**Hand-over after the visit to the limb-fitting service**

They need a child's myoelectric hand, left, for glove size 6¾. They own the hands, lend them to families and repair them in their own workshop, so worn or broken parts must be replaceable with hand tools. They would take 150 a year. This is a premium product: function and low weight come before price.

**What it connects to**
- Our wrist unit has a 42 mm round face with two flats 38 mm apart. It takes two lugs 1.5 mm thick, flush with the flats, up to 10.4 mm wide and reaching 7.5 mm below the face. Each has a 6.2 mm hole centred 3.1 mm below the face.
- The forearm socket supplies 6 V and two muscle signals, open and close, over four wires.
- The glove is bought separately. It leaves room for 85 mm across the hand and 160 mm from lug ends to fingertips, hand open.

**What it must do**
- Pinch with 25 N, thin things included.
- Open at least 80 mm between thumb and fingertips, and make a full stroke within 0.5 s.
- Hold 1 kg at the fingertips, and keep holding when the current is off.
- Weigh no more than 240 g without glove and battery.
- Let an adult free the grip when the battery is dead, but never by leaning on a table.
- Survive a child prying at the fingers or hanging on them.

**What the therapists told us**
- These children have no wrist movement. As a hand shuts, they chase the object with elbow and shoulder. They have no third muscle signal to spare.
- For small things on a table the hand should also lean at least 10° further forward, changed without tools.

**Use**
Several hundred grips a day for about three years, indoors and in the playground. The glove keeps off dirt and splashes; no bathing.

---

**What the grip asks for**

The fingertips lie about 82 mm from the knuckle axis, so a 25 N pinch is 25 × 0.082 = 2.05 N m at the knuckle. A 1 kg object adds 10 N, which makes 2.9 N m to hold. The structure is sized for 35 N at the tips, because the current limit that sets the pinch will scatter.

**One motor, lying across the palm**

Wrist hinge and knuckle are 42 mm apart. A gearmotor strong enough is 46 mm long, so it cannot lie along the palm. Across the palm it fits a housing barrel 62.8 mm long, just under the knuckles.

The chasing elbow calls for a hand that closes from both sides. A second gearmotor for the wrist would add 36 g, take the hand to about 250 g and want a third signal to move on its own. Instead, the one drive also rocks the palm. The drive link carries a reaction link that lies against a fixed peg on the wrist plate. As the fingers close 70° against the palm, the palm rocks back from 4° to almost 32° and the rigid thumb rises to meet them.

The reaction link has two notches, 18 and 13.5 mm from its pin. The nearer one tips the hand 11 to 13° forward. A fingertip pushes the link's tail down to change over.

**From motor to fingertip**

A gear on the knuckle itself would need about 74 teeth, a 30 mm wheel at a joint whose lugs are 10.6 mm across. A crank is slimmer. A 15-tooth pinion drives a 53-tooth gear, module 0.4. Its 6.5 mm crank pulls a 33 mm link on a 12 mm lever at the fingers.

Behind its 48:1 gearhead the motor peaks at 0.46 N m, which gives about 1.53 N m on the crank. The linkage is weakest some 15° short of fully open, where it multiplies torque by 1.52: 1.53 × 1.52 / 0.082 = 28 N. A 44:1 gearhead would give 26 N there, which leaves almost nothing for friction in bushes and glove. Where the tips meet, the factor is 6.7, so the controller lowers the current limit as the hand shuts.

The gear turns 140° per stroke at 412°/s unloaded, which is 0.34 s.

**Holding without current**

Holding by motor current would drain the battery. A self-locking worm wastes more than half the power and would halve the pinch. So a toothed disc sits on the motor's rear shaft, ahead of the 48:1 gearhead, where the torque is small. A sprung pawl catches in it, and an electromagnet pulls the pawl clear for each stroke.

**Giving way and letting go**

A rigid lock would pass a child's full weight into the gearhead, which bears 0.88 N m. The disc is therefore held only by friction between brass plates. The full grip with 1 kg needs 35 × 0.082 / 1.52 = 1.9 N m on the crank, or 0.54 N m at the gearhead. The clutch is set to slip at 0.65 N m, measured at the gearhead's output so that the gearhead's own losses are included.

For a dead battery, a brass button in the end cap runs up a ramp on the pawl and pushes it clear. Its face lies 0.5 mm under the cap's, out of reach of a table top.

**Shafts and links**

Near shut the clutch protects least. There it slips only at 2.3 N m / 1.8 mm = 1,280 N in the drive link. That force acts 11.3 mm out from the middle of the front bearing and bends the 5 mm gear shaft with up to 1,280 × 11.3 / 12.3 = 1,180 MPa. The shaft is therefore hardened 100Cr6 in two needle bearings, and the crank pin is hardened 420. Pinion and gear are hardened 42CrMo4. The pinion has a journal on each side of its teeth, so the gearmotor's shaft only plugs in and takes no side load.

Drive link and thumb arm are 7075. With 35 N on the thumb, the arm's narrowest section, 7 × 4 mm, sees 35 × 58 / 32.7 = 62 MPa.

**Fingers and thumb**

Thumb, index and middle finger do the gripping. Index and middle are one nylon piece on a 5 mm shaft. Ring and little finger only fill the glove, so each is a nylon blade with a first joint about 2 mm thick that yields to a knock.

**Making 150 a year**

Moulds and casting dies would not pay at this number. The housing, end cap and wrist plate are milled from 6061, and the fingers, thumb and side cover from nylon and acetal. The motor barrel is 18.4 mm outside and 16.5 mm in the bore, which leaves a wall of 0.95 mm, so it is bored with care and well supported. Flat steel pieces are laser cut, and only their working faces are ground, reamed or milled. Pins are turned and ground. Gearmotor, bearings, bushes, dowels and screws are bought.

**Wires and board**

The board lies on the sloping back of the housing under an aluminium plate with one screw. A Hall sensor on it reads a magnet in the gear shaft's inner end. Four leads from the wrist socket cross the hinge block in a scallop, with slack for the rocking. Motor and magnet leads lie in an open groove on the palm side and end in plugs, so no plug has to pass a hole.

**Assembly and repair**

Bushes, bearings and locating pins go into the housing first. The gearmotor, with its clutch already set, slides in from the far end. Then come pinion, thumb arm, crank and links, then the lock and end cap, then the fingers. The palm is pinned to the wrist plate, and thumb, side cover, spring and board follow. With the side cover, finger pin, crank, wrist plate, end cap and lock off, its leads freed and two screws out, the gearmotor draws out again. Ring and little finger each come off with two screws.

**Check against the brief**

- Wrist unit, 6 V supply, four wires: met in size. The lugs are 1.52 mm thick and 10.4 mm wide, lie flush with flats 38 mm apart and reach 7.5 mm down, with 6.2 mm holes at 3.1 mm; the socket has four poles. Whether the forearm gives the 2.8 A drawn at most must be asked of the limb-fitting service.
- Room in the glove: met, 75.6 mm across of 85 and about 141 mm long of 160 when open.
- Mass: met as drawn. The pieces add up to about 214 g of the 240 g allowed, over my own budget of 205 g. Leads, the board's components and the parting link must fit in the 26 g left.
- Pinch of 25 N: to be tested. The 28 N at the weakest opening leaves 3 N for friction in bushes and glove, which may take more; then the gearing needs a higher ratio, and the stroke slows. No release before 25 N is measured in the glove.
- Pinch on thin things: missed with bare tips, about 10 N by estimate, because the thumb wedges between the fingers. The glove's thickness should restore it; to be tested. The thumb needs a broader, flat tip that bears on both fingers, as far as the glove allows. Its width, and the crank angle at which it then meets them, have to be worked out.
- Opening: met, about 90 mm against 80.
- Stroke: 0.34 s unloaded; to be tested in the glove.
- Holding 1 kg without current: met as set, 2.3 N m against 1.9. If clutch friction falls by a fifth, 1.84 N m remains and a full grip wide open could slip, so the setting belongs in each service.
- Release with a dead battery: to be tested through the glove. So is leaning on a table: a flat top stops 0.5 mm short of the button, but may press the glove in. If that frees the grip, the button must sit deeper.
- Prying and hanging: to be tested on the open hand. With the palm held it gives way at about 43 N on the tips, but not sideways. With only the forearm held it takes about three times that, because the palm rocks against the push, and the reaction link, peg, wrist hinge and tabs carry it. Their strength, and the knuckle's against a sideways pull, have to be worked out. Missed when shut: it holds to about 186 N where the tips meet, and nearer dead centre there is no breakaway. At 186 N the gear shaft's front bearing takes 1,280 × 23.3 / 12 = 2,490 N, more than its static rating of about 2,000 N. The drive link must part at a set pull, above that of the full grip with 1 kg, and relatch by hand, at some cost in weight. In a sharp blow the rotor's inertia also loads the gearhead, whose 0.88 N m the supplier must confirm.
- Forward lean: met in angle, 11° or more against 10°. Changing over by fingertip has yet to be tried with the glove on; if the tail can't be reached, it must be longer.
- Three years of use, and dirt: to be tested. There are no seals, only the glove.
- Repair with hand tools: met for fingers, thumb and board. A new motor also needs its clutch set with a torque gauge. The pressed-in bushes, bearings, gear and pins need a press, so for these it is met by exchange units, ready pressed, which makes spares dearer: housing, wrist plate with peg, gear with shaft and crank pin, drive link with reaction link, and lock. They are ready when the first hands are delivered. The peg then stays in its plate, so in a repair the crank goes on after the wrist plate. The end pin likewise stays in the housing, so the seat is slid sideways onto it before the index and middle finger go on.
- Price: not costed.

One hazard stays open: the pinch limit lives in the controller alone, and nothing mechanical backs it. If it fails, a finger 10 mm thick holds the tips apart where the factor is 2.9, and takes 1.53 × 2.9 / 0.082 = 54 N. The parting link does not back it either: that is a pull of 1.53 N m / 4.1 mm = 373 N, and the full grip with 1 kg, wide open, needs 35 × 0.082 N m / 6.6 mm = 435 N. A second current limit is needed, separate from the controller and lowered with the crank's angle.

**Not yet in the model below**

- Parting link: no release without it.
- Second current limit: likewise.
- Thumb tip: no release before 25 N is measured in the glove.

design.py (build123d, millimetres) builds the pieces and their assembly, and ends with product, the parts list, where each made piece names the folder of its shop programs. Its other words: bodies: what moves as one, the first standing still; joins: how the copies of a body hold; joints: a tree, each at 0 in the pose drawn; after: joints that move first; flexible: thin and springy; stops: copies that meet at the end of a range; loops: pins that close a linkage; couples: gears, screws, belts and cables; springs: their two ends; cables: drawn only; order: each copy with the way it comes from, and how far; show: about six seconds of the product at work; stands: false if it is held, hung or bolted down; mounted: what a wall, door or bench holds; in_place: wound, tied or threaded where it sits; yearly: how many are made in a year; spec: the ratings, loads, sizes and flows of such a product; drives: what moves each axis; tools: tool points with their payload; unit: two parts of one bought reducer or screw. Part 1 of 3:

FILE: design.py
"""Myoelectric hand for a child, left, size 6 3/4. One gearmotor closes the fingers and rocks the palm, so that the thumb rises to meet them."""
import functools
import math

from build123d import *


# All axes run along x. Most pieces are sketched as seen from the thumb side, and their own z is the hand's x:
# a pair of numbers named ..._X gives the two faces of a layer, and an outline's corner is (along, up, radius).

# ---------------------------------------------------------------- axes and linkage
HINGE_Z = 15.4  # wrist hinge B over the ends of the tabs
PALM_TILT = 30  # the palm leans back by this much
GEAR_UP, KNUCKLE_UP = 14, 42  # gear shaft and knuckle A, from B along the palm
MODULE, PINION_TEETH, GEAR_TEETH, SHIFT, BACKLASH = 0.4, 15, 53, 0.3, 0.03
MOTOR_UP = GEAR_UP + MODULE * (PINION_TEETH + GEAR_TEETH) / 2
LEVER, LEVER_RISE = 12, 25  # knuckle to finger pin, and its angle over the level
CRANK, LINK, STROKE = 6.5, 33, 160  # crank radius, drive link from pin to pin, and the gear's travel from dead centre
SQUEEZE = 20  # both fingertips meet the thumb so many degrees before dead centre; what is left, with the glove's thickness, gives the pinch on thin things
LINK_PIN, LINK_PIN_D = (18.5, 6.2), 3  # pin C on the drive link, from the finger pin
NOTCHES, NOTCH_OFF, PEG_UP = (13.5, 18), 1.5, 16.5  # C to the notches, their offset on the link, the peg over B; both give the whole stroke
NOTCH_FLANK = 2.3  # over the peg's centre; in a stroke the peg can roll 1.4 up the outer notch and 2 up the inner one
PLAY, GRIP, CUT_PLAY = 0.03, 0.02, 0.1  # off a running or bonded shaft, on a pressed one, and beside a laser-cut edge

# ---------------------------------------------------------------- wrist frame, from B
PLATE_D, PLATE_FLATS, PLATE_T, PLATE_TOP = 42, 38, 3.5, -4.4
RECESS_D, RECESS_DEEP, RECESS_END, RECESS_R = 33, 2, 7, 6.5  # the plate stays whole under the upright
BLOCK_W, BLOCK_DEEP, BLOCK_TOP, BLOCK_BEVEL = 24.8, 10, 3.9, 3
SCALLOPS, SCALLOP_RUN = ((-6.1, 19.05, 1.3), (4, 9.525, 0.7)), (-4.5, 6)  # ways for the wires: x, diameter, depth
UPRIGHT_X, UPRIGHT_BACK, UPRIGHT_R, UPRIGHT_KNEE = (9.9, 15.4), 10, 3.3, 6
BRACE_TOP, BRACE_R = 0.6, 2.45  # ties the upright's foot to the hinge block
PEG_D, PEG_L = 3, 10
SOCKET_AT, SOCKET_D, SOCKET_L, SOCKET_PITCH = (-6, 10), 6, 4, 1.8
TAB_T, TAB_W, TAB_TOP_R, TAB_END_W, TAB_EYE_D, TAB_EYE_DOWN = 1.52, 10.4, 3.2, 8.4, 6.2, 11
TAB_NECK_W, TAB_NECK_SPARE, TAB_SHOULDER_R, TAB_HIP = 9, 0.1, 0.6, -9.5  # the neck is ground to a tight fit in the plate's slot, and is a little longer than that is deep
SLOT_RELIEF_D = 2.4  # in the corners of the tabs' slots
HINGE_D, HINGE_L = 4, PLATE_FLATS - 2 * TAB_T
SPIGOT_D, SPIGOT_L, HINGE_THREAD_DEEP = 3.2, 1.3, 5.4  # the hinge pin's ends centre the tabs
HINGE_SCREW = (3, 4)  # a set screw locks the plate on that pin
PIN_WALL, PIN_BORE_DEEP = 0.75, 20  # at the plain end of a hollow pin

# ---------------------------------------------------------------- housing, from B, upright
HOUSING_X, BARREL_R, BACK_SLOPE, FLOOR_UP, FLOOR_FRONT = (-42.6, 20.2), 9.2, 9, 8.3, 6.4
WAIST_FRONT, BLEND_R = 5.8, 3.3
EAR_X, EAR_R = (12.5, 17.3), 4.1
LUG_X, LUG_R, LUG_FOOT, LUG_FLARE = ((5.5, 11), (19, 24.3)), 5.3, 36.2, 5
END_LUG_X, END_LUG_R, COLLAR = (-39.3, -35.8), 3.5, (0, 32.7, 6)
NUB_X, NUB_OUT, NUB_UP = (5.5, 8.7), 11.1, (27.4, 30)
RIB_X, RIB_R, ARM_HOLES = (0, 5.5), 3.6, ((9.8, 11.8), (12.3, 22))
MOTOR_D, GEARHEAD_D, MOTOR_L, MOTOR_FACE, MOTOR_BORE, MOTOR_PILOT, MOTOR_SCREWS = 14.6, 16, 46, 15.2, 16.5, 6, 11
CAVITY_W, CAVITY_FLOOR, CAVITY_END = 10, 9.6, -7
CAP_T, CAP_D, CAP_WALL, CAP_HOLLOW_D, CAP_GAP = 3.7, MOTOR_BORE, 1.2, 8.4, 0.05
CAP_BOSS_D, CAP_BOSS_END, CAP_MOUTH = 9, 5.1, 0.5  # round the release button
CAP_SCREW_X, CAP_SCREW_LEAN = -41, 20
NEEDLE_BEARING_BORE = 5  # shaft diameter, inside the needles
NEEDLE_BEARING_OD = 9  # outside diameter, once pressed in
NEEDLE_BEARING_L = 9  # width
NEEDLE_BEARING_NEEDLE = 1.5  # needle diameter
NEEDLE_BEARING_N = 10  # needles
NEEDLE_BEARING_WALL = 0.5  # cup wall
BEARING = (NEEDLE_BEARING_BORE, NEEDLE_BEARING_OD, NEEDLE_BEARING_L)  # HK0509, on a shaft h6 and in a seat R7
BEARING_SEAT, BEARING_SUNK, PASSAGE_D = -1, 0.2, 7.8
WIRE_WAY_W, WIRE_WAY_UP = 2, 10  # an open groove along the palm side, for the leads of motor and magnet
WIRE_NOTCH, WIRE_GROOVE = (1.7, -36.2), (5.2, -2.5)  # floor and end of the notch by which they leave the far end, and of the groove
COVER_SCREW = (0.8, 33.1)
COVER_PIN, COVER_PIN_AT, COVER_PIN_PROUD = (2.5, 6), (-4.9, 31.8), 2.8  # sets the cover, which carries the pinion's outer end
BUTTRESS = ((4, 36.2), (3, 31.5), (-1.8, 31.5), (-3.4, 36.2))  # props the outer lug and takes the cover's screw
BUSHES = {3: (4.5, 3), 4: (5.5, 4), 5: (7, 5)}  # wrapped bushes to ISO 3547, by bore: outside, length

# ---------------------------------------------------------------- gears and links
GEAR_X, PINION_X, GEAR_HOLE_D = (21.5, 25), (21.3, 25.1), 4.2
JOURNAL_D, JOURNALS_X, PINION_BUSH_L, PINION_FLOAT = 5, (17.2, 27.9), 4, 0.1  # the pinion runs on both sides of its teeth
OUTPUT_D, OUTPUT_FLAT, SHAFT_COLLAR_D, STUB_D, SHOULDER_R = 3, 2.6, 11, 3, 0.5
ANGLE_MAGNET, ANGLE_MAGNET_SUNK = (3, 6), 1.5  # in the gear shaft's inner end, under the board's Hall sensor
CRANK_PIN_D, CRANK_SEAT_D, CRANK_ROOT_R = 3, 4, 0.3
FORK_X, FORK_SLOT_X, SHANK_X, LEG_X = (15.2, 21.2), (17.1, 19.3), (20.4, 24.4), (25.3, 29)
EYE_R, CRANK_EYE_R, FORK_R, BRIDGE, FORK_WAY = 3.9, 3.5, 2.8, (15.3, 9.8, 1.8), 166
LINK_NECK, LINK_THROAT, LINK_SHOULDER, LINK_BOW = (9.4, -7.4, -6), (7.2, 8.2, -5.4), (12.8, 2, 2.6), (26.9, 2.6, 5.6)
GEAR_SLOT = ((13.8, -5), (17.2, 13))
REACTION_T, REACTION_R, KEEPER_W, SPRING_EYE_D, NOTCH_PLAY = 1.9, 2.6, 1.5, 1.6, 0.04
REACTION_BACK, REACTION_BELLY, REACTION_END = (6.5, -12, -10), (17, 0.6, 3), (25.5, 0, 2.1)
REACTION_KNEE, REACTION_NECK = (22.3, 3.5, -1.4), (6.6, 4.9, -2.3)
SPRING_WIRE, SPRING_D, SPRING_COILS, SPRING_FREE = 0.4, 5, 11.25, 10.3
SPRING_TENSION, SPRING_LOOP_D = 0.5, 3.5  # newtons wound in; the ends taper to small loops, which stand crosswise
POST_AT, POST_D, POST_COLLAR_D, POST_GROOVE = (25.5, 26.9), 4, 5, (2.4, 2)
POST_THREAD_L, POST_RELIEF, POST_SPARE, POST_TAP_DEEP = 4.2, (2.3, 1.1), 0.6, 5.3
INSERT_D, COVER_INSERT_L, THUMB_INSERT_L = 4, 4, 6  # heat-set inserts M3

# ---------------------------------------------------------------- lock, slip clutch and release
DISC_X, DISC_T, DISC_D, DISC_ROOT_D, DISC_TEETH, DISC_PLAY = -34, 0.61, 13.6, 11.8, 6, 22  # the pawl fits a gap over this many degrees
REAR_SHAFT_D, REAR_FLAT, REAR_THREAD_L, REAR_SPARE = 2, 1.8, 2.4, 0.4  # the shaft's end is threaded, and stands out of the nut
CLUTCH_D, CLUTCH_T, CLUTCH_HUB, CLUTCH_NUT = 7, 0.8, (3.6, 0.8), (4, 1)
CLUTCH_WIRE, CLUTCH_SPRING_D, CLUTCH_COILS, CLUTCH_FREE, CLUTCH_SPRING_L = 0.6, 5, 2.5, 5.75, 4.1  # 8.8 N on two faces; with the disc held, the nut is set until the gearhead's output gives way at 0.65 N m
IRON_T, POLES_X, YOKE_UP, SHOE_X, SHOE_H, DECK_UP = 3.04, ((-32.8, -29), (-19.6, -16.6), (-11.2, CAVITY_END)), (11.4, 14.2), -36, 1.5, 15.5
COIL_BUILD, POLE_GAP = 1.5, 0.2  # the gap that is left at the front pole keeps the pawl from sticking
PIVOT, PIVOT_PIN, PIVOT_R = (-9.2, 17.7), (2, 6), 2
PAWL_UNDER, PAWL_H, PAWL_TOOTH_X, PAWL_LIFT = 17.3, 1.8, (-34.5, -32.9), 3.5  # the tooth stands 0.9 in the disc, and lifts 0.6 clear
PAWL_NOSE, PAWL_RAMP, PAWL_BLEND_R = 0.2, 60, 1.25  # height of the nose, slope of the ramp over it, and inside corners
PAWL_FORK_X, PAWL_SLOT_X, PAWL_SLOT_PLAY = -16, -11.8, 0.08
PAWL_SPRING_X, PAWL_SPRING_SEAT_D, PAWL_SPRING_UP = -14.5, 1.9, (11.5, 17.8)  # its seats in core and pawl
PAWL_WIRE, PAWL_SPRING_D, PAWL_COILS, PAWL_FREE = 0.16, 1.8, 14, 9.5  # 0.3 N: light enough for the magnet to lift the pawl on a low battery
BUTTON_UP, BUTTON_D, BUTTON_SUNK, BUTTON_T, BUTTON_STEM, BUTTON_PLAY = 18.8, 7, 0.5, 1, 2.4, 0.1  # its face lies under the cap's, so that a table cannot press it
BUTTON_TIP, BUTTON_BEVEL = 0.8, 0.2  # at rest the tip stands 0.4 off the pawl's ramp
BUTTON_SPRING, BUTTON_SPRING_L = (0.6, 6.8, 3.9, 4.1), 2.8  # conical: wire, large end, small end, free length; 5 N at rest, 9 N when the tooth comes clear
CLIP = (1.5, 4, 0.4)  # DIN 6799: groove, outside, thickness

# ---------------------------------------------------------------- fingers, from A, with the finger pin on the first axis
KNUCKLE_D, FINGER_PIN_D, PINS_X = 5, 4, (-9, 28.4)
END_PIN, END_PIN_PLAY = (3, 10), 0.1  # a dowel, pressed into the end lug; the seat turns on it
INDEX_X, MIDDLE_X, FINGER_EDGE_R, MIDDLE_LONGER = (18.9, 29.4), (-2.4, 8.1), 3.2, (1.6, 0.9)
PHALANX_RISE, PHALANX_L, PHALANX_BEND_R = 35, 47, 10  # the straight back of the first phalanx
ROOT_R, ROOT_BACK, ROOT_WAIST, ROOT_FRONT = 5, (0, 1.3, 5.3), (4.6, -13.6, -9.3), (12, 0, 4.5)
FINGER_FRONT, FINGER_TIP, FINGER_BACK = ((42.2, 13.1, -8), (64.1, 19.9, -6)), (78.8, 23.8, 3.4), (63.1, 26, 8)  # centres of the bends
# The cuts in the root are measured along the first phalanx, and out toward its back.
RAMP, WEB_BACK, CROTCH, CROTCH_R = (15.4, 20.8), 3.1, 16.8, 4
WINDOW_X, WINDOW_END, WINDOW_R = (5.3, 24.5), 6.4, 1.6
SLOTS_X, SLOT_END, SLOT_ROOF = ((8.1, 14), (20.1, 24.5)), 15.2, -2  # one lightens the web, one takes the drive link
TRIANGLE_THREAD_DEEP = 6.3
TRIANGLE_T, TRIANGLE_R, TRIANGLE_EDGE, TRIANGLE_SCREW = 2.5, 3, 0.4, (6.4, 5.9)

# ---------------------------------------------------------------- seat and outer fingers, from A, along the seat's face
SEAT_X, SEAT_RISE, SEAT_FACE, SEAT_HEEL, SEAT_TOP, SEAT_BACK = (-39, -2.6), 51, 6.6, -2.8, 14.3, 0.5
SEAT_HUB_R, SEAT_HUB_END, SEAT_BOSS_X, SEAT_BOSS_R = 4.2, -35.6, -10.4, 4.3
SEAT_THREAD_DEEP, SEAT_NOTCH_DEEP = 10, 8  # the threads go right through
SEAT_NOTCHES = (((-30.6, 15.3), (-24, 9, 2.5), (-18.4, 15.3)), ((-11.2, 15.3), (-1, 8.6), (-1, 15.3)))
OUTER_W, RING_X, LITTLE_X, RING_SCREWS, LITTLE_SCREWS = 7, -15.5, -35.5, (3.7, 11.7), (5.6, 11.7)
FINGER_SCREW, FINGER_WASHER_D, FINGER_WASHER_SEAT = (2.5, 10), 6, 3  # each screw lies in a countersunk washer, and that in the countersink of an M3
OUTER_ROOT = ((16.9, 2.4, 1.3), (14.8, 4, 0.5), (-0.6, 4, 2.5), (SEAT_HEEL, 0), (SEAT_TOP, 0))
RING_BLADE = ((39, -1.3, 2), (47, -10.3, 4), (62, -16.5, 6), (74.5, -26.4, 2.7), (78.3, -22.2, 2.7), (67.5, -12.4, 6), (43.6, 2.6, 4), (38.6, 0.7, 3))
LITTLE_BLADE = ((37.1, -1.7, 2), (46, -11.6, 4), (56, -17.6, 6), (64.6, -25.6, 2.6), (68.8, -21.6, 2.6), (58.3, -10.2, 6), (40.6, 1.4, 2.5), (37.2, 0.2, 3))

# ---------------------------------------------------------------- thumb, its arm and the side cover, from B, as they stand
ARM_X = (RIB_X[1], 9.5)
THUMB_D, THUMB_NOSE, THUMB_LEAN, THUMB_TIP_X, THUMB_BEND_R = 16.5, 11.8, 9.5, 13.8, 30
THUMB_PATH = ((24.3, 26.9), (49.3, 55.4), (54.5, 67.9))  # root, bend, start of the nose
THUMB_FLAT = (25, 0.9)  # turn from the outer side, depth
THUMB_ROOT = ((23.2, 34.9, 0.5), (29.6, 26.6, 1), (33.3, 27, 2), (45, 39.8, 2), (41, 43.8, 2), (29.3, 39.8, 3))
THUMB_WEB = (((23.6, 34.9), (27.7, 29.7), (33, 40.5), (29.6, 39.5)), ((17.7, 35), (26.8, 31), (27, 41.5), (20.6, 40.2)))  # blends the root into the cover: at the arm, at the cover
THUMB_SCREWS = ((31.1, 32.2), (40.2, 39.7))
ARM_TOP, ARM_BELLY = ((*THUMB_SCREWS[0], 3.8), (15.9, 33.3, -7)), ((19, 10.5, -9), (28.5, 25.6, 3.5))
COVER_X, SEAM = (20.3, 31), ((35.4, 29.1), (24, 41))
SKIRT = ((9.8, 7.8, 6), (25.2, 7.8, 5))  # reaches past the reaction link's tail and its spring in both postures, and keeps the glove off them
SKIRT_X, SKIRT_FACETS = 29.4, (((23, 15.7), (30, 27.8), 43), ((-3, -1.8), (23.4, 16), 49))  # toward the thumb and toward the wrist
COVER_OUTLINE = ((-23, 28.3, 0.5), (-19.2, 3.6, 9), (-11.5, -1.2, 12), (-4.5, -3.4, 0.8), (-2.2, 0.5, 2.5), *SKIRT, *SEAM, (20.2, 40.3, 1), (13.5, 27.3, 14), (-3.5, 28.6, 18), (-14.8, 33, 0.8))
COVER_FACETS = (((-13.3, 28), (-12.2, 5), 21), ((-14.6, 11), (-10.5, 3), 30), ((-13, 2.9), (-6.5, -0.3), 42), ((-3.7, 3.4), (16.9, 16.1), 24))
COVER_RAMP = (((16.9, 16.1), (11.6, 25.8)), 6.3, (20, 11))  # toward the thumb: its edge, the width of its first band, and the slopes of both
COVER_SCOOP = ((7.5, 49.6), 24, 25, 13)  # cone round the web: centre, radius, slope, lean of its axis
GEAR_ROOM_X, LINK_ROOM_X, THUMB_ROOM_X, SPRING_ROOM_X, COVER_SCREW_X = 25.6, 29.4, 27, 21, 27.5  # floors of the pockets
COVER_SCREW_ROOM = 4.4
LINK_ROOM = ((-6.8, 5.7, 4.2), (-4.3, 6.7, 4.4), (2.5, 14, 5.5), (8, 36, 0), (-13.6, 36, 0), (-13.8, 24, -4.6))
THUMB_ROOM = ((0, 5, 2), (21.8, 17.6, 2.5), (17, 28.5, 2.5), (0, 21, 2))
SPRING_ROOM = ((9, 14, 3.4), (24, 15, 3.4), (*POST_AT, 3.4))

# ---------------------------------------------------------------- board, on the housing's back, from where the barrel runs into it
BOARD_X, BOARD_DOWN, BOARD_T, BOARD_SCREW = (-12.5, 19.8), (0.4, 15.2), 0.8, (-0.3, -7.3)
BOARD_PIN, BOARD_PIN_AT, BOARD_PIN_SUNK, FILM_T = (1.5, 4), (17.9, -6), 2.5, 0.35  # a spring pin clocks the board, and a film lies under it
PLUGS, PLUG_Y, PLUG_PITCH = ((-7.9, 4), (6.9, 2), (13.3, 3)), -12.3, 1.2  # place and poles: supply and electrodes, motor, magnet
SPACER_D, SPACER_L, INSULATOR_T, INSULATOR_X = 4, 2, 0.8, (-11.6, 5.3)
LID_T, LID_BEND_R, LID_LEFT = 0.91, 0.91, -13.6
LID_OUTLINE = ((13.3, -15.3, 1), (20, -12.6, 1), (20, -6, 1), (11.6, 1.4, 1))  # its right-hand end
WIRE_D = 0.7  # stranded, 0.08 mm2


# ================================================================ plane geometry
def polar(length, angle, start=(0, 0)):
    return (start[0] + length * math.cos(math.radians(angle)), start[1] + length * math.sin(math.radians(angle)))


def heading(a, b):
    return math.degrees(math.atan2(b[1] - a[1], b[0] - a[0]))


def turned(point, angle, start=(0, 0)):
    return polar(math.hypot(*point[:2]), heading((0, 0), point) + angle, start)


def meet(a, to_a, b, to_b, side):
    """The point at these distances from a and b, left (1) or right (-1) of the way from a to b."""
    span = math.dist(a, b)
    return polar(to_a, heading(a, b) + side * math.degrees(math.acos((to_a**2 + span**2 - to_b**2) / (2 * to_a * span))), a)


def belt(*wheels):
    """The face inside a belt that runs anticlockwise round wheels (x, y, r). One of negative r presses in from outside."""
    runs = []
    for (*a, ra), (*b, rb) in zip(wheels, wheels[1:] + wheels[:1]):
        out = heading(a, b) - math.degrees(math.acos(round((ra - rb) / math.dist(a, b), 9)))
        runs.append((polar(ra, out, a), polar(rb, out, b), out))
    edges = []
    for (_, start, before), (end, onward, after), (*centre, r) in zip(runs[-1:] + runs, runs, wheels):
        wrap = (after - before) % 360 if r > 0 else -((before - after) % 360)
        if math.dist(start, end) > 1e-4:
            edges.append(Edge.make_three_point_arc(start, polar(r, before + wrap / 2, centre), end))
        if math.dist(end, onward) > 1e-4:
            edges.append(Edge.make_line(end, onward))
    return Face(Wire(edges))


def outline(*corners):
    """The face of a polygon, anticlockwise, with corners (x, y) or (x, y, radius)."""
    wheels = []
    for before, (x, y, *r), after in zip(corners[-1:] + corners, corners, corners[1:] + corners[:1]):
        way = heading(before, (x, y))
        turn = (heading((x, y), after) - way + 180) % 360 - 180
        r = math.copysign(sum(r), turn)
        wheels.append((*polar(r / math.cos(math.radians(turn / 2)), way + 90 + turn / 2, (x, y)), r))
    return belt(*wheels)


def box(x0, x1, y0, y1):
    return outline((x0, y0), (x1, y0), (x1, y1), (x0, y1))


def beyond(a, b, reach=40):
    """The strip to the right of the way from a to b."""
    return outline(polar(reach, heading(a, b) - 90, a), polar(reach, heading(a, b) - 90, b), b, a)


def disc(d, at=(0, 0)):
    return Face(Wire.make_circle(d / 2, Plane(origin=at)))


def toothed(teeth, shift):
    """An involute spur gear of 20 degrees, one tooth on the first axis."""
    pitch, angle = MODULE * teeth / 2, math.radians(20)
    base, root, tip = pitch * math.cos(angle), pitch + MODULE * (shift - 1.25), pitch + MODULE * (shift + 1)
    involute = lambda a: math.tan(a) - a
    thick = MODULE * (math.pi / 2 + 2 * shift * math.tan(angle)) - BACKLASH
    half = lambda r: math.degrees(thick / 2 / pitch + involute(angle) - involute(math.acos(min(1, base / r))))
    flank, edges = (root, (root + tip) / 2, tip), []
    for k in range(teeth):
        middle = k * 360 / teeth
        edges += [
            Edge.make_three_point_arc(*(polar(r, middle - half(r)) for r in flank)),
            Edge.make_three_point_arc(*(polar(tip, middle + way * half(tip)) for way in (-1, 0, 1))),
            Edge.make_three_point_arc(*(polar(r, middle + half(r)) for r in flank[::-1])),
            Edge.make_line(polar(root, middle + half(root)), polar(root, middle + 360 / teeth - half(root))),
        ]
    return Face(Wire(edges))


# ================================================================ features, added to the piece being built
CUT = Mode.SUBTRACT


def layer(sketch, z0, z1, mode=Mode.ADD, on=Plane.XY):
    extrude(on.offset(z0) * sketch, amount=z1 - z0, dir=on.z_dir, mode=mode)


def spun(profile, at=(0, 0), mode=Mode.ADD, on=Plane.XY):
    """A turned shape of corners (diameter, z), about an axis through at."""
    side = Plane(origin=on.from_local_coords(at), x_dir=on.x_dir, z_dir=-on.y_dir)
    revolve(Face(Wire.make_polygon([side.from_local_coords((d / 2, z)) for d, z in profile])), Axis(side.origin, on.z_dir), mode=mode)


def hole(d, at, mouth, end, lead=0, point=0, on=Plane.XY):
    """A hole from mouth to end, with a 45 degree lead-in or countersink, and the point of a drill of that diameter."""
    way = math.copysign(1, end - mouth)
    start = [(d + 2 * lead, mouth), (d, mouth + way * lead)] if lead else [(d, mouth)]
    floor = [(point, end)] if 0 < point < d else []
    spun([(0, mouth), *start, (d, end), *floor, (0, end + way * 0.3 * point)], at, CUT, on)


PITCH = {1.6: 0.35, 2: 0.4, 2.5: 0.45, 3: 0.5}
TAP_DRILL = {1.6: 1.25, 2: 1.6, 2.5: 2.05, 3: 2.5}
CLEAR = {1.6: 1.8, 2: 2.2, 2.5: 2.7, 3: 3.2}
SUNK_HEAD, COUNTERSINK = {2: 3.8, 2.5: 4.7, 3: 5.5}, {2: 4.4, 2.5: 5.5, 3: 6.3}  # ISO 7046 and ISO 15065
SET_SCREW_KEY = {2: 0.9, 3: 1.5}
SPARE, REAM_SPARE = 2, 0.6  # drilled hole under a blind thread, in pitches, and under a reamed one


def tapped(d, at, mouth, end, on=Plane.XY):
    """A blind thread from mouth to end, with its drilled hole."""
    hole(d, at, mouth, end, on=on)
    hole(TAP_DRILL[d], at, mouth, end + math.copysign(SPARE * PITCH[d], end - mouth), point=TAP_DRILL[d], on=on)


def reamed(d, at, mouth, end, lead=0, on=Plane.XY):
    """A blind reamed hole, with its drilled hole."""
    hole(d, at, mouth, end, lead, on=on)
    hole(round(d - 0.2, 1), at, mouth, end + math.copysign(REAM_SPARE, end - mouth), point=round(d - 0.2, 1), on=on)


def sunk(d, at, mouth, end, on=Plane.XY):
    hole(CLEAR[d], at, mouth, end, lead=(COUNTERSINK[d] - CLEAR[d]) / 2, on=on)


def facet(a, b, slope, z):
    """Bevels the piece: a plane through the line a to b at height z falls away to the right of it."""
    out = polar(math.sin(math.radians(slope)), heading(a, b) - 90)
    split(bisect_by=Plane(origin=(*a, z), z_dir=(*out, math.cos(math.radians(slope)))), keep=Keep.BOTTOM)


# ================================================================ the linkage, in the palm's own plane
GEAR, MOTOR, KNUCKLE = (0, GEAR_UP), (0, MOTOR_UP), (0, KNUCKLE_UP)
FINGER_PIN = polar(LEVER, LEVER_RISE - PALM_TILT, KNUCKLE)
CRANK_PIN = meet(GEAR, CRANK, FINGER_PIN, LINK, -1)
CRANK_ANGLE, LINK_ANGLE = heading(GEAR, CRANK_PIN), heading(FINGER_PIN, CRANK_PIN)
DEAD_CENTRE = heading(meet(KNUCKLE, LEVER, GEAR, LINK - CRANK, 1), GEAR) - CRANK_ANGLE  # crank pin, gear shaft and finger pin in line
SHUT, OPEN = DEAD_CENTRE + SQUEEZE, DEAD_CENTRE + STROKE
RATIO = GEAR_TEETH / PINION_TEETH
PINION_ANGLE = -90 + 180 / PINION_TEETH - (CRANK_ANGLE - 90) * RATIO
# Pin C, the peg and the spring, from B, as they stand.
PIN_C = turned(turned(LINK_PIN, LINK_ANGLE, FINGER_PIN), PALM_TILT)
PEG = (PIN_C[0] + math.sqrt(NOTCHES[1] ** 2 - (PIN_C[1] - PEG_UP) ** 2), PEG_UP)
NOTCH_AT = [(math.sqrt(n**2 - NOTCH_OFF**2), NOTCH_OFF) for n in NOTCHES]
REACTION_ANGLE = heading(PIN_C, PEG) - heading((0, 0), NOTCH_AT[1])
REACTION_X = sum(FORK_SLOT_X) / 2
SPRING_EYE = turned(REACTION_END, REACTION_ANGLE, PIN_C)
SPRING_L = math.dist(SPRING_EYE, POST_AT) + (POST_GROOVE[0] - SPRING_EYE_D) / 2  # one loop goes through the eye, one round the post

# The housing's sloping back, which carries the board, and the faces that its cross holes start from.
BACK_START = polar(BARREL_R, 180 + BACK_SLOPE, MOTOR)
FLOOR_BACK = BACK_START[0] + (BACK_START[1] - FLOOR_UP) * math.tan(math.radians(BACK_SLOPE))
BACK = Plane(origin=BACK_START, x_dir=(0, 0, 1), z_dir=(*polar(1, 180 + BACK_SLOPE), 0))
UNDERSIDE = Plane(origin=(0, FLOOR_UP, 0), x_dir=(0, 0, 1), z_dir=(0, -1, 0))
PALM_SIDE = Plane(origin=(0, WIRE_WAY_UP, 0), x_dir=(0, 0, 1), z_dir=(1, 0, 0))
CAP_SCREW = Plane(origin=(*MOTOR, CAP_SCREW_X), x_dir=(0, 0, 1), z_dir=(*polar(1, 90 + CAP_SCREW_LEAN), 0))
MOTOR_HOLES = [(side * MOTOR_SCREWS / 2, MOTOR_UP) for side in (-1, 1)]
CORE_SCREWS_X = [sum(POLES_X[k]) / 2 for k in (0, 2)]
BOARD_SCREW_DEEP, PIN_THREAD_DEEP, CORE_THREAD_DEEP, COVER_THREAD_DEEP = 3.7, 6.3, 3.6, 3.6
BOARD_UP = FILM_T + BOARD_T
LID_UP = BOARD_UP + SPACER_L + INSULATOR_T


# ================================================================ wrist frame
def scallop_axis(x, d, deep):
    """Where the ball mill's centre runs up the hinge block's back bevel."""
    out = (BLOCK_DEEP / 2 + BLOCK_TOP - BLOCK_BEVEL) / math.sqrt(2) - deep + d / 2
    return Plane(origin=(x, *polar(out, 135)), x_dir=(1, 0, 0), z_dir=(0, 1, 1))


def recess():
    r = RECESS_D / 2 - RECESS_R
    corner = (RECESS_END - RECESS_R, math.sqrt(r**2 - (RECESS_END - RECESS_R) ** 2))
    return belt((0, 0, RECESS_D / 2), (corner[0], -corner[1], RECESS_R), (*corner, RECESS_R))


def make_wrist_plate():
    under, half, back, front, r = PLATE_TOP - PLATE_T, BLOCK_DEEP / 2, UPRIGHT_BACK, PEG[0] + UPRIGHT_R, UPRIGHT_R
    inner, outer = UPRIGHT_X[0], BLOCK_W / 2
    with BuildPart() as plate:
        layer(belt((back, under, 0), (front, under, 0), (*PEG, r), (back + r, UPRIGHT_KNEE, r)), *UPRIGHT_X, on=Plane.YZ)
        layer(outline((inner - 3, half - 1), (outer, half - 1), (outer, back, BRACE_R), (outer + 2.8, back), (outer + 2.8, back + 1), (inner, back + 1), (inner, half, BRACE_R), (inner - 3, half)), under, BRACE_TOP)
        layer(box(-PLATE_FLATS / 2, PLATE_FLATS / 2, -PLATE_D / 2 - 1, PLATE_D / 2 + 1), under, PLATE_TOP)
        layer(disc(2 * PLATE_D) - disc(PLATE_D), under, 0, CUT)
        shoulder = BLOCK_TOP - BLOCK_BEVEL
        block = outline((-half, PLATE_TOP), (half, PLATE_TOP), (half, shoulder), (half - BLOCK_BEVEL, BLOCK_TOP), (BLOCK_BEVEL - half, BLOCK_TOP), (-half, shoulder))
        layer(block, -BLOCK_W / 2, BLOCK_W / 2, on=Plane.YZ)
        for x, d, deep in SCALLOPS:
            layer(disc(d), *SCALLOP_RUN, CUT, scallop_axis(x, d, deep))
        for side in (1, -1):  # slots that key the tabs
            layer(box(*sorted((side * HINGE_L / 2, side * PLATE_D)), -TAB_NECK_W / 2, TAB_NECK_W / 2), under, PLATE_TOP, CUT)
            for corner in (1, -1):
                hole(SLOT_RELIEF_D, (side * HINGE_L / 2, corner * (TAB_NECK_W - SLOT_RELIEF_D) / 2), under, PLATE_TOP)
        hole(HINGE_D, (0, 0), BLOCK_W / 2, -BLOCK_W / 2, lead=0.3, on=Plane.YZ)
        hole(PEG_D - GRIP, PEG, UPRIGHT_X[1], UPRIGHT_X[0], on=Plane.YZ)
        layer(recess(), under, under + RECESS_DEEP, CUT)
        hole(HINGE_SCREW[0], (0, 0), under, 0)
        hole(SOCKET_D + 0.1, SOCKET_AT, PLATE_TOP, under, lead=0.3)
    return plate.part


TAB_NECK = (PLATE_TOP + TAB_NECK_SPARE, PLATE_TOP - PLATE_T - TAB_NECK_SPARE)


def tab_outline(stock=0):
    """The flanks of the neck are ground."""
    (top, bottom), neck, r = TAB_NECK, (TAB_NECK_W + GRIP) / 2 + stock, TAB_SHOULDER_R
    side = [(TAB_END_W / 2 - 1, 1 - HINGE_Z, 1), (TAB_W / 2 - 1, TAB_HIP, 1), (neck, bottom, 0), (neck, top, 0), (TAB_W / 2 - r, top + r, r)]
    return belt(*side, (0, 0, TAB_TOP_R), *((-x, y, r) for x, y, r in side[::-1]))


def make_tab():
    with BuildPart() as tab:
        layer(tab_outline(), 0, TAB_T)
        hole(SPIGOT_D, (0, 0), 0, TAB_T)
        hole(TAB_EYE_D, (0, -TAB_EYE_DOWN), 0, TAB_T)
    return tab.part


def make_hinge_pin():
    """The tabs are screwed against its shoulders."""
    d, spigot = HINGE_D - PLAY, SPIGOT_D - PLAY
    end = [(0, -SPIGOT_L), (spigot - 0.3, -SPIGOT_L), (spigot, 0.15 - SPIGOT_L), (spigot, 0), (d - 0.2, 0), (d, 0.1)]
    with BuildPart() as pin:
        spun([*end, *((across, HINGE_L - z) for across, z in end[::-1])])
        tapped(2, (0, 0), -SPIGOT_L, HINGE_THREAD_DEEP - SPIGOT_L)
        tapped(2, (0, 0), HINGE_L + SPIGOT_L, HINGE_L + SPIGOT_L - HINGE_THREAD_DEEP)
    return pin.part


# ================================================================ housing
BARREL = (*MOTOR, BARREL_R)
HEEL = (FLOOR_BACK + 0.5 * math.tan(math.radians(45 - BACK_SLOPE / 2)), FLOOR_UP + 0.5, 0.5)
TOE = (FLOOR_FRONT - 0.5, FLOOR_UP + 0.5, 0.5)
WAIST = (WAIST_FRONT + BLEND_R, MOTOR_UP - math.sqrt((BARREL_R + BLEND_R) ** 2 - (WAIST_FRONT + BLEND_R) ** 2), -BLEND_R)


def lug(r, flare, base=BARREL):
    """A lug round the knuckle, blended into the circle base. Its flanks lean forward by flare."""
    blends = []
    for side in (-1, 1):
        start = polar(side * (r + BLEND_R), -flare, KNUCKLE)
        way = polar(1, 270 - flare)
        along = way[0] * (base[0] - start[0]) + way[1] * (base[1] - start[1])
        run = along - math.sqrt((base[2] + BLEND_R) ** 2 - math.dist(start, base[:2]) ** 2 + along**2)
        blends.append((*polar(run, 270 - flare, start), -BLEND_R))
    return belt(base, blends[1], (*KNUCKLE, r), blends[0])


def cavity():
    """The room under the motor, for the lock."""
    half = CAVITY_W / 2
    return outline((-half, CAVITY_FLOOR, BLEND_R), (half, CAVITY_FLOOR, BLEND_R), (half, MOTOR_UP), (-half, MOTOR_UP))


def cap_outline(gap=0):
    """The end cap closes the motor's bore and the lock's room, and stops on the two lands where these meet."""
    half, r = CAVITY_W / 2 - gap, CAP_D / 2 - gap
    foot = (half - BLEND_R + gap, CAVITY_FLOOR + BLEND_R, BLEND_R - gap)
    return belt((*MOTOR, r), (-foot[0], *foot[1:]), foot)


def make_housing(wire_way=(WIRE_NOTCH, WIRE_GROOVE)):
    far, face = HOUSING_X
    waist_toe = (WAIST_FRONT - 0.5, *TOE[1:])
    with BuildPart() as housing:
        layer(belt(HEEL, TOE, BARREL), far, RIB_X[0])
        layer(belt(HEEL, (*ARM_HOLES[0], ARM_HOLES[0][1] - FLOOR_UP), (*ARM_HOLES[1], RIB_R), BARREL), *RIB_X)
        layer(belt(HEEL, waist_toe, WAIST, BARREL), RIB_X[1], face)
        layer(belt(BARREL, COLLAR), far, END_LUG_X[1])
        layer(lug(END_LUG_R, 0, COLLAR), *END_LUG_X)
        layer(lug(LUG_R, LUG_FLARE), *LUG_X[0])
        layer(lug(LUG_R, LUG_FLARE), *LUG_X[1])
        layer(outline((-15, 0), (15, 0), (15, LUG_FOOT), *((*at, 1.6) for at in BUTTRESS), (-15, LUG_FOOT)), face, LUG_X[1][1], CUT)  # the side cover tucks under this lug
        layer(belt(HEEL, (0, 0, EAR_R), waist_toe), *EAR_X)
        layer(belt(HEEL, (0, 0, EAR_R), TOE), -EAR_X[1], -EAR_X[0])
        layer(outline((-8, NUB_UP[1]), (-NUB_OUT, NUB_UP[1], 0.6), (-NUB_OUT, NUB_UP[0], 0.6), (-8, NUB_UP[0])), *NUB_X)
        # gearmotor and lock
        hole(MOTOR_BORE, MOTOR, far, MOTOR_FACE)
        layer(cap_outline(), far, far + CAP_T, CUT)
        layer(cavity(), far, CAVITY_END, CUT)
        hole(MOTOR_PILOT, MOTOR, face, MOTOR_FACE)
        for at in MOTOR_HOLES:
            sunk(2, at, face, MOTOR_FACE)
        for x in CORE_SCREWS_X:
            hole(CLEAR[1.6], (x, 0), 0, FLOOR_UP - CAVITY_FLOOR - 1, on=UNDERSIDE)
        hole(2, (0, 0), 12, CAP_D / 2 - 1, on=CAP_SCREW)
        # bearings and bushes
        hole(BEARING[1] - GRIP, GEAR, face, BEARING_SEAT, lead=0.3)
        hole(PASSAGE_D, GEAR, face, CAVITY_END - 1)
        hole(BUSHES[KNUCKLE_D][0], KNUCKLE, LUG_X[1][1], LUG_X[0][0], lead=0.3)
        hole(END_PIN[0] - GRIP, KNUCKLE, *END_LUG_X, lead=0.2)
        for side in (1, -1):
            hole(BUSHES[HINGE_D][0], (0, 0), side * EAR_X[1], 0, lead=0.3)
        # thumb arm, side cover, board and wires
        for at in ARM_HOLES:
            hole(3, at, *RIB_X)
        tapped(2, COVER_SCREW, LUG_X[1][1], LUG_X[1][1] - COVER_THREAD_DEEP)
        hole(2, BOARD_SCREW, 0, -BOARD_SCREW_DEEP, on=BACK)
        hole(TAP_DRILL[2], BOARD_SCREW, 0, -BARREL_R, on=BACK)  # through into the motor's bore
        hole(COVER_PIN[0] - GRIP, COVER_PIN_AT, face, MOTOR_FACE)
        hole(BOARD_PIN[0], BOARD_PIN_AT, 0, -BOARD_PIN_SUNK, point=BOARD_PIN[0], on=BACK)
        for floor, end in wire_way:
            layer(belt((far - WIRE_WAY_W, 0, WIRE_WAY_W / 2), (end, 0, WIRE_WAY_W / 2)), floor, BARREL_R, CUT, PALM_SIDE)
    return housing.part


BUTTON, BUTTON_HEAD = (0, BUTTON_UP), BUTTON_SUNK + BUTTON_T
BUTTON_FLOOR = BUTTON_HEAD + BUTTON_SPRING_L


def make_end_cap():
    with BuildPart() as cap:
        layer(cap_outline(CAP_GAP), 0, CAP_T)
        layer(disc(CAP_BOSS_D, BUTTON), CAP_T, CAP_BOSS_END)
        hole(CAP_HOLLOW_D, MOTOR, CAP_T, CAP_WALL)
        hole(BUTTON_D + BUTTON_PLAY, BUTTON, 0, BUTTON_FLOOR, lead=CAP_MOUTH)
        hole(BUTTON_STEM + BUTTON_PLAY, BUTTON, 0, CAP_BOSS_END)
    return cap.part


# ================================================================ gears and links
def flatted(d, flat):
    """The hole for a shaft with a flat."""
    return disc(d + PLAY) & box(-d, flat - (d - PLAY) / 2, -d, d)


def make_pinion():
    """Runs in a bush of the housing and in the side cover. The gearmotor's shaft only plugs into it, and takes no side load."""
    (start, end), journal = JOURNALS_X, JOURNAL_D - PLAY
    with BuildPart() as pinion:
        spun([(0, start), (journal - 0.4, start), (journal, start + 0.2), (journal, end - 0.2), (journal - 0.4, end), (0, end)])
        layer(toothed(PINION_TEETH, SHIFT), *PINION_X)
        layer(flatted(OUTPUT_D, OUTPUT_FLAT), start, end, CUT)
    return pinion.part


GEAR_HOLES = [polar(CRANK - 0.3, angle) for angle in range(60, 360, 60)]


def make_main_gear():
    wide = GEAR_X[1] - GEAR_X[0]
    with BuildPart() as gear:
        layer(toothed(GEAR_TEETH, -SHIFT), 0, wide)
        hole(BEARING[0], (0, 0), 0, wide, lead=SHOULDER_R)
        hole(CRANK_SEAT_D, (CRANK, 0), wide, 0)
        for at in GEAR_HOLES:
            hole(GEAR_HOLE_D, at, wide, 0)
    return gear.part


SHAFT_X, SHAFT_COLLAR_X = (BEARING_SEAT, LINK_ROOM_X - 0.15), HOUSING_X[1] + 0.05  # it floats 0.2 between the housing's face and the side cover
STUB_X = LEG_X[0] - SHOULDER_R


def make_gear_shaft():
    """Its stub stands out of the gear, and keeps the drive link from going past dead centre."""
    journal, seat, (end, tip) = BEARING[0], BEARING[0] + GRIP, SHAFT_X
    with BuildPart() as shaft:
        spun([(0, end), (journal - 0.6, end), (journal, end + 0.5), (journal, SHAFT_COLLAR_X), (SHAFT_COLLAR_D, SHAFT_COLLAR_X), (SHAFT_COLLAR_D, GEAR_X[0]),
              (seat, GEAR_X[0]), (seat, STUB_X - 0.3), (seat - 0.4, STUB_X), (STUB_D, STUB_X), (STUB_D, tip - 0.2), (STUB_D - 0.4, tip), (0, tip)])
        roots = ((journal, SHAFT_COLLAR_X), (seat, GEAR_X[0]), (STUB_D, STUB_X))
        fillet(shaft.edges().filter_by(GeomType.CIRCLE).filter_by(lambda e: any(math.dist((2 * e.radius, e.arc_center.Z), root) < 0.01 for root in roots)), SHOULDER_R)
        hole(ANGLE_MAGNET[0] + 0.1, (0, 0), end, end + ANGLE_MAGNET_SUNK)
    return shaft.part


SLEEVE_D, SLEEVE_BORE, SLEEVE_L = BEARING[1] - 0.2, 7, HOUSING_X[1] - BEARING_SUNK - BEARING_SEAT - 2 * BEARING[2]
BEARINGS_X = (BEARING_SEAT, BEARING_SEAT + BEARING[2] + SLEEVE_L)
CRANK_PIN_END = LEG_X[1] - 0.2  # the side cover keeps the link on it


def make_bearing_sleeve():
    with BuildPart() as sleeve:
        layer(disc(SLEEVE_D), 0, SLEEVE_L)
        hole(SLEEVE_BORE, (0, 0), 0, SLEEVE_L)
    return sleeve.part


def make_crank_pin():
    seat, journal, end = CRANK_SEAT_D + GRIP, CRANK_PIN_D - PLAY, CRANK_PIN_END
    with BuildPart() as pin:
        spun([(0, GEAR_X[0]), (seat - 0.4, GEAR_X[0]), (seat, GEAR_X[0] + 0.3), (seat, GEAR_X[1]), (journal, GEAR_X[1]), (journal, end - 0.3), (journal - 0.4, end), (0, end)])
        fillet(pin.edges().filter_by(GeomType.CIRCLE).filter_by(lambda e: math.dist((2 * e.radius, e.arc_center.Z), (journal, GEAR_X[1])) < 0.01), CRANK_ROOT_R)
    return pin.part


FORK_SLOT = [polar(side * 6, FORK_WAY + 90, polar(REACTION_R + 0.4, FORK_WAY, LINK_PIN)) for side in (-1, 1)]


def make_drive_link():
    """From the finger pin to the crank pin. The bowed leg passes outside the gear, the fork for the reaction link inside it."""
    stop = (LINK - CRANK, STUB_D / 2 - 2.5, -2.5)
    with BuildPart() as link:
        layer(belt(LINK_SHOULDER, stop, (LINK, 0, CRANK_EYE_R), LINK_BOW, BRIDGE), SHANK_X[0], LEG_X[1])
        layer(belt((0, 0, EYE_R), LINK_NECK, LINK_SHOULDER, BRIDGE, LINK_THROAT), *SHANK_X)
        layer(beyond(*GEAR_SLOT), SHANK_X[0], LEG_X[0], CUT)
        layer(belt((*LINK_PIN, FORK_R), BRIDGE), *FORK_X)
        layer(belt(LINK_SHOULDER, (*LINK_PIN, FORK_R), BRIDGE), SHANK_X[0], FORK_X[1])
        layer(beyond(*FORK_SLOT[::-1], 8), *FORK_SLOT_X, CUT)
        hole(BUSHES[FINGER_PIN_D][0], (0, 0), *SHANK_X, lead=0.2)
        hole(BUSHES[CRANK_PIN_D][0], (LINK, 0), *LEG_X, lead=0.2)
        hole(LINK_PIN_D - GRIP, LINK_PIN, *FORK_X)
    return link.part

def notch_window(stock=0):
    """Two notches, whose flanks are arcs round pin C, square to the pull, and the way from one to the other. It is milled."""
    r, crest = (PEG_D + NOTCH_PLAY) / 2, NOTCH_OFF + NOTCH_FLANK
    (near, far), way, r = NOTCHES, crest + r, r - stock
    on = lambda radius, up: (math.sqrt(radius**2 - up**2), up)
    return belt((0, 0, r - near), (*NOTCH_AT[0], r), (0, 0, near + r), (*on(near + r, way - r), 0), (*on(far - r, way - r), 0),
                (0, 0, r - far), (*NOTCH_AT[1], r), (0, 0, far + r), (*on(far, way), r), (*on(near, way), r))


def make_reaction_link(stock=0):
    """The outer notch gives the usual posture; the inner one tips the hand 12 degrees forward, to pick up small things.
    A fingertip that reaches in beside the cover's skirt pushes the tail down and frees the peg, which a keeper over both notches holds captive."""
    r = (PEG_D + NOTCH_PLAY) / 2
    up = NOTCH_OFF + NOTCH_FLANK + r
    keeper = [(math.sqrt(notch**2 - up**2), up, r + KEEPER_W) for notch in NOTCHES[::-1]]
    with BuildPart() as link:
        layer(belt((0, 0, REACTION_R), REACTION_BACK, REACTION_BELLY, REACTION_END, REACTION_KNEE, *keeper, REACTION_NECK), 0, REACTION_T)
        layer(notch_window(stock), 0, REACTION_T, CUT)
        hole(LINK_PIN_D + PLAY, (0, 0), 0, REACTION_T)
        hole(SPRING_EYE_D, REACTION_END[:2], 0, REACTION_T)
    return link.part


def coil_spring(d, wire, length):
    with BuildPart() as spring:
        layer(disc(d), 0, length)
        hole(d - 2 * wire, (0, 0), 0, length)
    return spring.part


def make_spring():
    return coil_spring(SPRING_D, SPRING_WIRE, SPRING_L)


def make_spring_post():
    """Takes the spring's hook, and ties the side cover to the thumb arm."""
    (groove, wide), (neck, long), top = POST_GROOVE, POST_RELIEF, SPRING_ROOM_X
    with BuildPart() as post:
        spun([(0, ARM_X[1]), (POST_D, ARM_X[1]), (POST_D, REACTION_X - wide / 2), (groove, REACTION_X - wide / 2), (groove, REACTION_X + wide / 2), (POST_COLLAR_D, REACTION_X + wide / 2),
              (POST_COLLAR_D, top), (neck, top), (neck, top + long), (3, top + long), (3, top + POST_THREAD_L - 0.4), (2.2, top + POST_THREAD_L), (0, top + POST_THREAD_L)])
        tapped(2.5, (0, 0), ARM_X[1], ARM_X[1] + POST_TAP_DEEP)
    return post.part


# ================================================================ lock; core, coil and pawl are sketched along x and up the palm
def make_lock_disc():
    """Turns with the motor by friction only. Each flank lies flat on the pawl's side when it meets it."""
    half = IRON_T / 2
    gap = outline(turned((DISC_ROOT_D / 4, -half), -DISC_PLAY / 2), turned((DISC_D, -half), -DISC_PLAY / 2), turned((DISC_D, half), DISC_PLAY / 2), turned((DISC_ROOT_D / 4, half), DISC_PLAY / 2))
    with BuildPart() as wheel:
        layer(disc(DISC_D), 0, DISC_T)
        for k in range(DISC_TEETH):
            layer(Rot(0, 0, k * 360 / DISC_TEETH - 90) * gap - disc(DISC_ROOT_D), 0, DISC_T, CUT)
        hole(REAR_SHAFT_D + PLAY, (0, 0), 0, DISC_T)
    return wheel.part


def make_clutch_plate():
    """Two press on the lock disc, and a third lies between their spring and the nut. The last two slide on the shaft's flat."""
    hub, high = CLUTCH_HUB
    with BuildPart() as plate:
        spun([(0, 0), (CLUTCH_D, 0), (CLUTCH_D, CLUTCH_T), (hub, CLUTCH_T), (hub, CLUTCH_T + high), (0, CLUTCH_T + high)])
        layer(flatted(REAR_SHAFT_D, REAR_FLAT), 0, CLUTCH_T + high, CUT)
    return plate.part


def make_clutch_spring():
    return coil_spring(CLUTCH_SPRING_D, CLUTCH_WIRE, CLUTCH_SPRING_L)


CLUTCH_END = DISC_X - 2 * CLUTCH_T - CLUTCH_SPRING_L
REAR_END = CLUTCH_END - CLUTCH_NUT[1] - REAR_SPARE
CORE_FOOT = Plane(origin=(0, CAVITY_FLOOR, IRON_T / 2), x_dir=(1, 0, 0), z_dir=(0, 1, 0))
PAWL_TIP = MOTOR_UP - DISC_ROOT_D / 2
PAWL_SPRING_L = PAWL_SPRING_UP[1] - PAWL_SPRING_UP[0]


def pole_face(x, under=0):
    """The point at x of the lifted pawl's underside, or so far under it."""
    lift = math.radians(PAWL_LIFT)
    return x, PIVOT[1] + (PAWL_UNDER - PIVOT[1]) / math.cos(lift) + (x - PIVOT[0]) * math.tan(lift) - under


def core_outline(stock=0):
    """The lifted pawl lies on the middle pole. The foot and the rear face, which butts on the end of the lock's room, set the core in the housing.
    They and the poles are ground."""
    (a, b), (c, d), (e, f) = POLES_X
    floor, rear, top, (low, high) = CAVITY_FLOOR - stock, f + stock, PIVOT[1] + PIVOT_R, YOKE_UP
    return outline((a, floor), (b, floor), (b, low), (c, low), (c, floor), (rear, floor), (rear, top, 0.5), (e, top, 0.5), (e, DECK_UP, 0.5), (d, DECK_UP, 0.5), pole_face(d, -stock), pole_face(c, -stock),
                   (c, high), (b, high), pole_face(b, POLE_GAP - stock), pole_face(SHOE_X, POLE_GAP - stock), pole_face(SHOE_X, POLE_GAP + SHOE_H), (a, high - 1, 1))


def make_magnet_core():
    with BuildPart() as core:
        layer(core_outline(), 0, IRON_T)
        for x in CORE_SCREWS_X:
            tapped(1.6, (x, 0), 0, CORE_THREAD_DEEP, on=CORE_FOOT)
        hole(PIVOT_PIN[0] - GRIP, PIVOT, 0, IRON_T)
        hole(PAWL_SPRING_SEAT_D, (PAWL_SPRING_X, 0), DECK_UP - CAVITY_FLOOR, PAWL_SPRING_UP[0] - CAVITY_FLOOR, point=PAWL_SPRING_SEAT_D, on=CORE_FOOT)
    return core.part


def make_coil():
    low, high, out = *YOKE_UP, COIL_BUILD
    with BuildPart() as coil:
        layer(outline((low - out, -out, out), (high + out, -out, out), (high + out, IRON_T + out, out), (low - out, IRON_T + out, out)), POLES_X[0][1] + 0.1, POLES_X[1][0] - 0.1, on=Plane.YZ)
        layer(box(low, high, 0, IRON_T), POLES_X[0][1], POLES_X[1][0], CUT, Plane.YZ)
    return coil.part


RAMP_FOOT = (SHOE_X, PAWL_UNDER + PAWL_NOSE)
PAWL_PLAN = Plane(origin=(0, 0, IRON_T / 2), x_dir=(1, 0, 0), z_dir=(0, 1, 0))


def make_pawl():
    """Armature and pawl in one, forked over the core's post. Its spring presses the tooth onto the disc's root; the release button runs up the ramp on its nose."""
    (front, back), (nose, foot), top, r, wide = PAWL_TOOTH_X, RAMP_FOOT, PAWL_UNDER + PAWL_H, PAWL_BLEND_R, PIVOT_PIN[1] / 2
    blends = [(PIVOT[0] - math.sqrt((PIVOT_R + r) ** 2 - (up - PIVOT[1]) ** 2), up, -r) for up in (PAWL_UNDER - r, top + r)]
    ramp_top = foot + (front - nose) * math.tan(math.radians(PAWL_RAMP))
    side = belt((nose, PAWL_UNDER, 0), blends[0], (*PIVOT, PIVOT_R), blends[1], (back + r, top + r, -r), (back, PAWL_TIP, 0), (front, PAWL_TIP, 0), (front, ramp_top, 0), (nose, foot, 0))
    with BuildPart() as pawl:
        layer(side, IRON_T / 2 - wide, IRON_T / 2 + wide)
        for face, way in ((0, -1), (IRON_T, 1)):
            layer(box(nose - 1, PAWL_FORK_X, PAWL_UNDER - 1, PAWL_TIP + 1), face, face + way * wide, CUT)
        layer(box(PAWL_SLOT_X, 0, 0, PAWL_TIP), -PAWL_SLOT_PLAY, IRON_T + PAWL_SLOT_PLAY, CUT)
        hole(PIVOT_PIN[0] + PLAY, PIVOT, IRON_T / 2 - wide, IRON_T / 2 + wide)
        hole(PAWL_SPRING_SEAT_D, (PAWL_SPRING_X, 0), PAWL_UNDER, PAWL_SPRING_UP[1], point=PAWL_SPRING_SEAT_D, on=PAWL_PLAN)
    return pawl.part


def make_pawl_spring():
    return coil_spring(PAWL_SPRING_D, PAWL_WIRE, PAWL_SPRING_L)


CLIP_GROOVE = (CAP_BOSS_END, CAP_BOSS_END + CLIP[2] + 0.1)
BUTTON_END = CLIP_GROOVE[1] + BUTTON_TIP
# The button goes in until the pawl lies on the core, wherever the two stand within their tolerances.
LIFTED_FOOT = turned((RAMP_FOOT[0] - PIVOT[0], RAMP_FOOT[1] - PIVOT[1]), PAWL_LIFT, PIVOT)
BUTTON_TRAVEL = LIFTED_FOOT[0] + (BUTTON_UP - BUTTON_STEM / 2 + BUTTON_BEVEL - LIFTED_FOOT[1]) / math.tan(math.radians(PAWL_RAMP + PAWL_LIFT)) - HOUSING_X[0] - BUTTON_END


def make_release_button():
    """Pressed through the glove with a fingernail, it lifts the pawl without current, and the fingers can be opened by hand. Measured from the cap's outer face."""
    top, (start, end), bevel = BUTTON_SUNK, CLIP_GROOVE, BUTTON_BEVEL
    with BuildPart() as button:
        spun([(0, top), (BUTTON_D - 2 * bevel, top), (BUTTON_D, top + bevel), (BUTTON_D, BUTTON_HEAD), (BUTTON_STEM, BUTTON_HEAD), (BUTTON_STEM, start), (CLIP[0], start), (CLIP[0], end),
              (BUTTON_STEM, end), (BUTTON_STEM, BUTTON_END - bevel), (BUTTON_STEM - 2 * bevel, BUTTON_END), (0, BUTTON_END)])
    return button.part


# ================================================================ fingers
PHALANX = Plane(origin=(0, 0, 0), x_dir=(0, 0, 1), z_dir=(*polar(1, PHALANX_RISE + 90), 0))


def finger_outline(longer=(0, 0)):
    """Root, front, tip and back of a driven finger; longer moves its last two joints."""
    far = lambda x, y, r: (x + longer[0], y + longer[1], r)
    bend = (*turned((PHALANX_L, ROOT_BACK[2] - PHALANX_BEND_R), PHALANX_RISE, ROOT_BACK), PHALANX_BEND_R)
    return belt(ROOT_BACK, (0, 0, ROOT_R), ROOT_WAIST, ROOT_FRONT, FINGER_FRONT[0], far(*FINGER_FRONT[1]), far(*FINGER_TIP), far(*FINGER_BACK), bend)


def slot(x0, x1, end, r):
    """Runs from the knuckle toward the tips."""
    return outline((x0, -10), (x1, -10), (x1, end, r), (x0, end, r))


def make_finger_pair():
    top, (left, right), web_end = PINS_X[1], (MIDDLE_X[1], INDEX_X[0]), CROTCH + CROTCH_R
    with BuildPart() as web:
        layer(finger_outline(), left - 4, right + 4)
        layer(outline((left - 4, 0), (right + 4, 0), (right + 4, web_end), (right, web_end), (right, CROTCH, CROTCH_R), (left, CROTCH, CROTCH_R), (left, web_end), (left - 4, web_end)), -15, WEB_BACK, Mode.INTERSECT, PHALANX)
    with BuildPart() as pair:
        layer(finger_outline(), *INDEX_X)
        layer(finger_outline(MIDDLE_LONGER), *MIDDLE_X)
        fillet(pair.faces().filter_by(Plane.XY).edges(), FINGER_EDGE_R)
        add(web.part)
        layer(outline((top, -10), (top + 3, -10), (top + 3, RAMP[0] + 3 * (RAMP[1] - RAMP[0])), (top, RAMP[0], 4)), -15, 10, CUT, PHALANX)  # flat for the triangular plate
        layer(slot(*WINDOW_X, WINDOW_END, WINDOW_R), -15, 10, CUT, PHALANX)  # for the housing's lugs
        for x in SLOTS_X:
            layer(slot(*x, SLOT_END, WINDOW_R), -15, SLOT_ROOF, CUT, PHALANX)
        hole(KNUCKLE_D, (0, 0), top, MIDDLE_X[0], lead=0.3)
        hole(FINGER_PIN_D, (LEVER, 0), top, MIDDLE_X[0], lead=0.3)
        tapped(2.5, TRIANGLE_SCREW, top, top - TRIANGLE_THREAD_DEEP)
    return pair.part
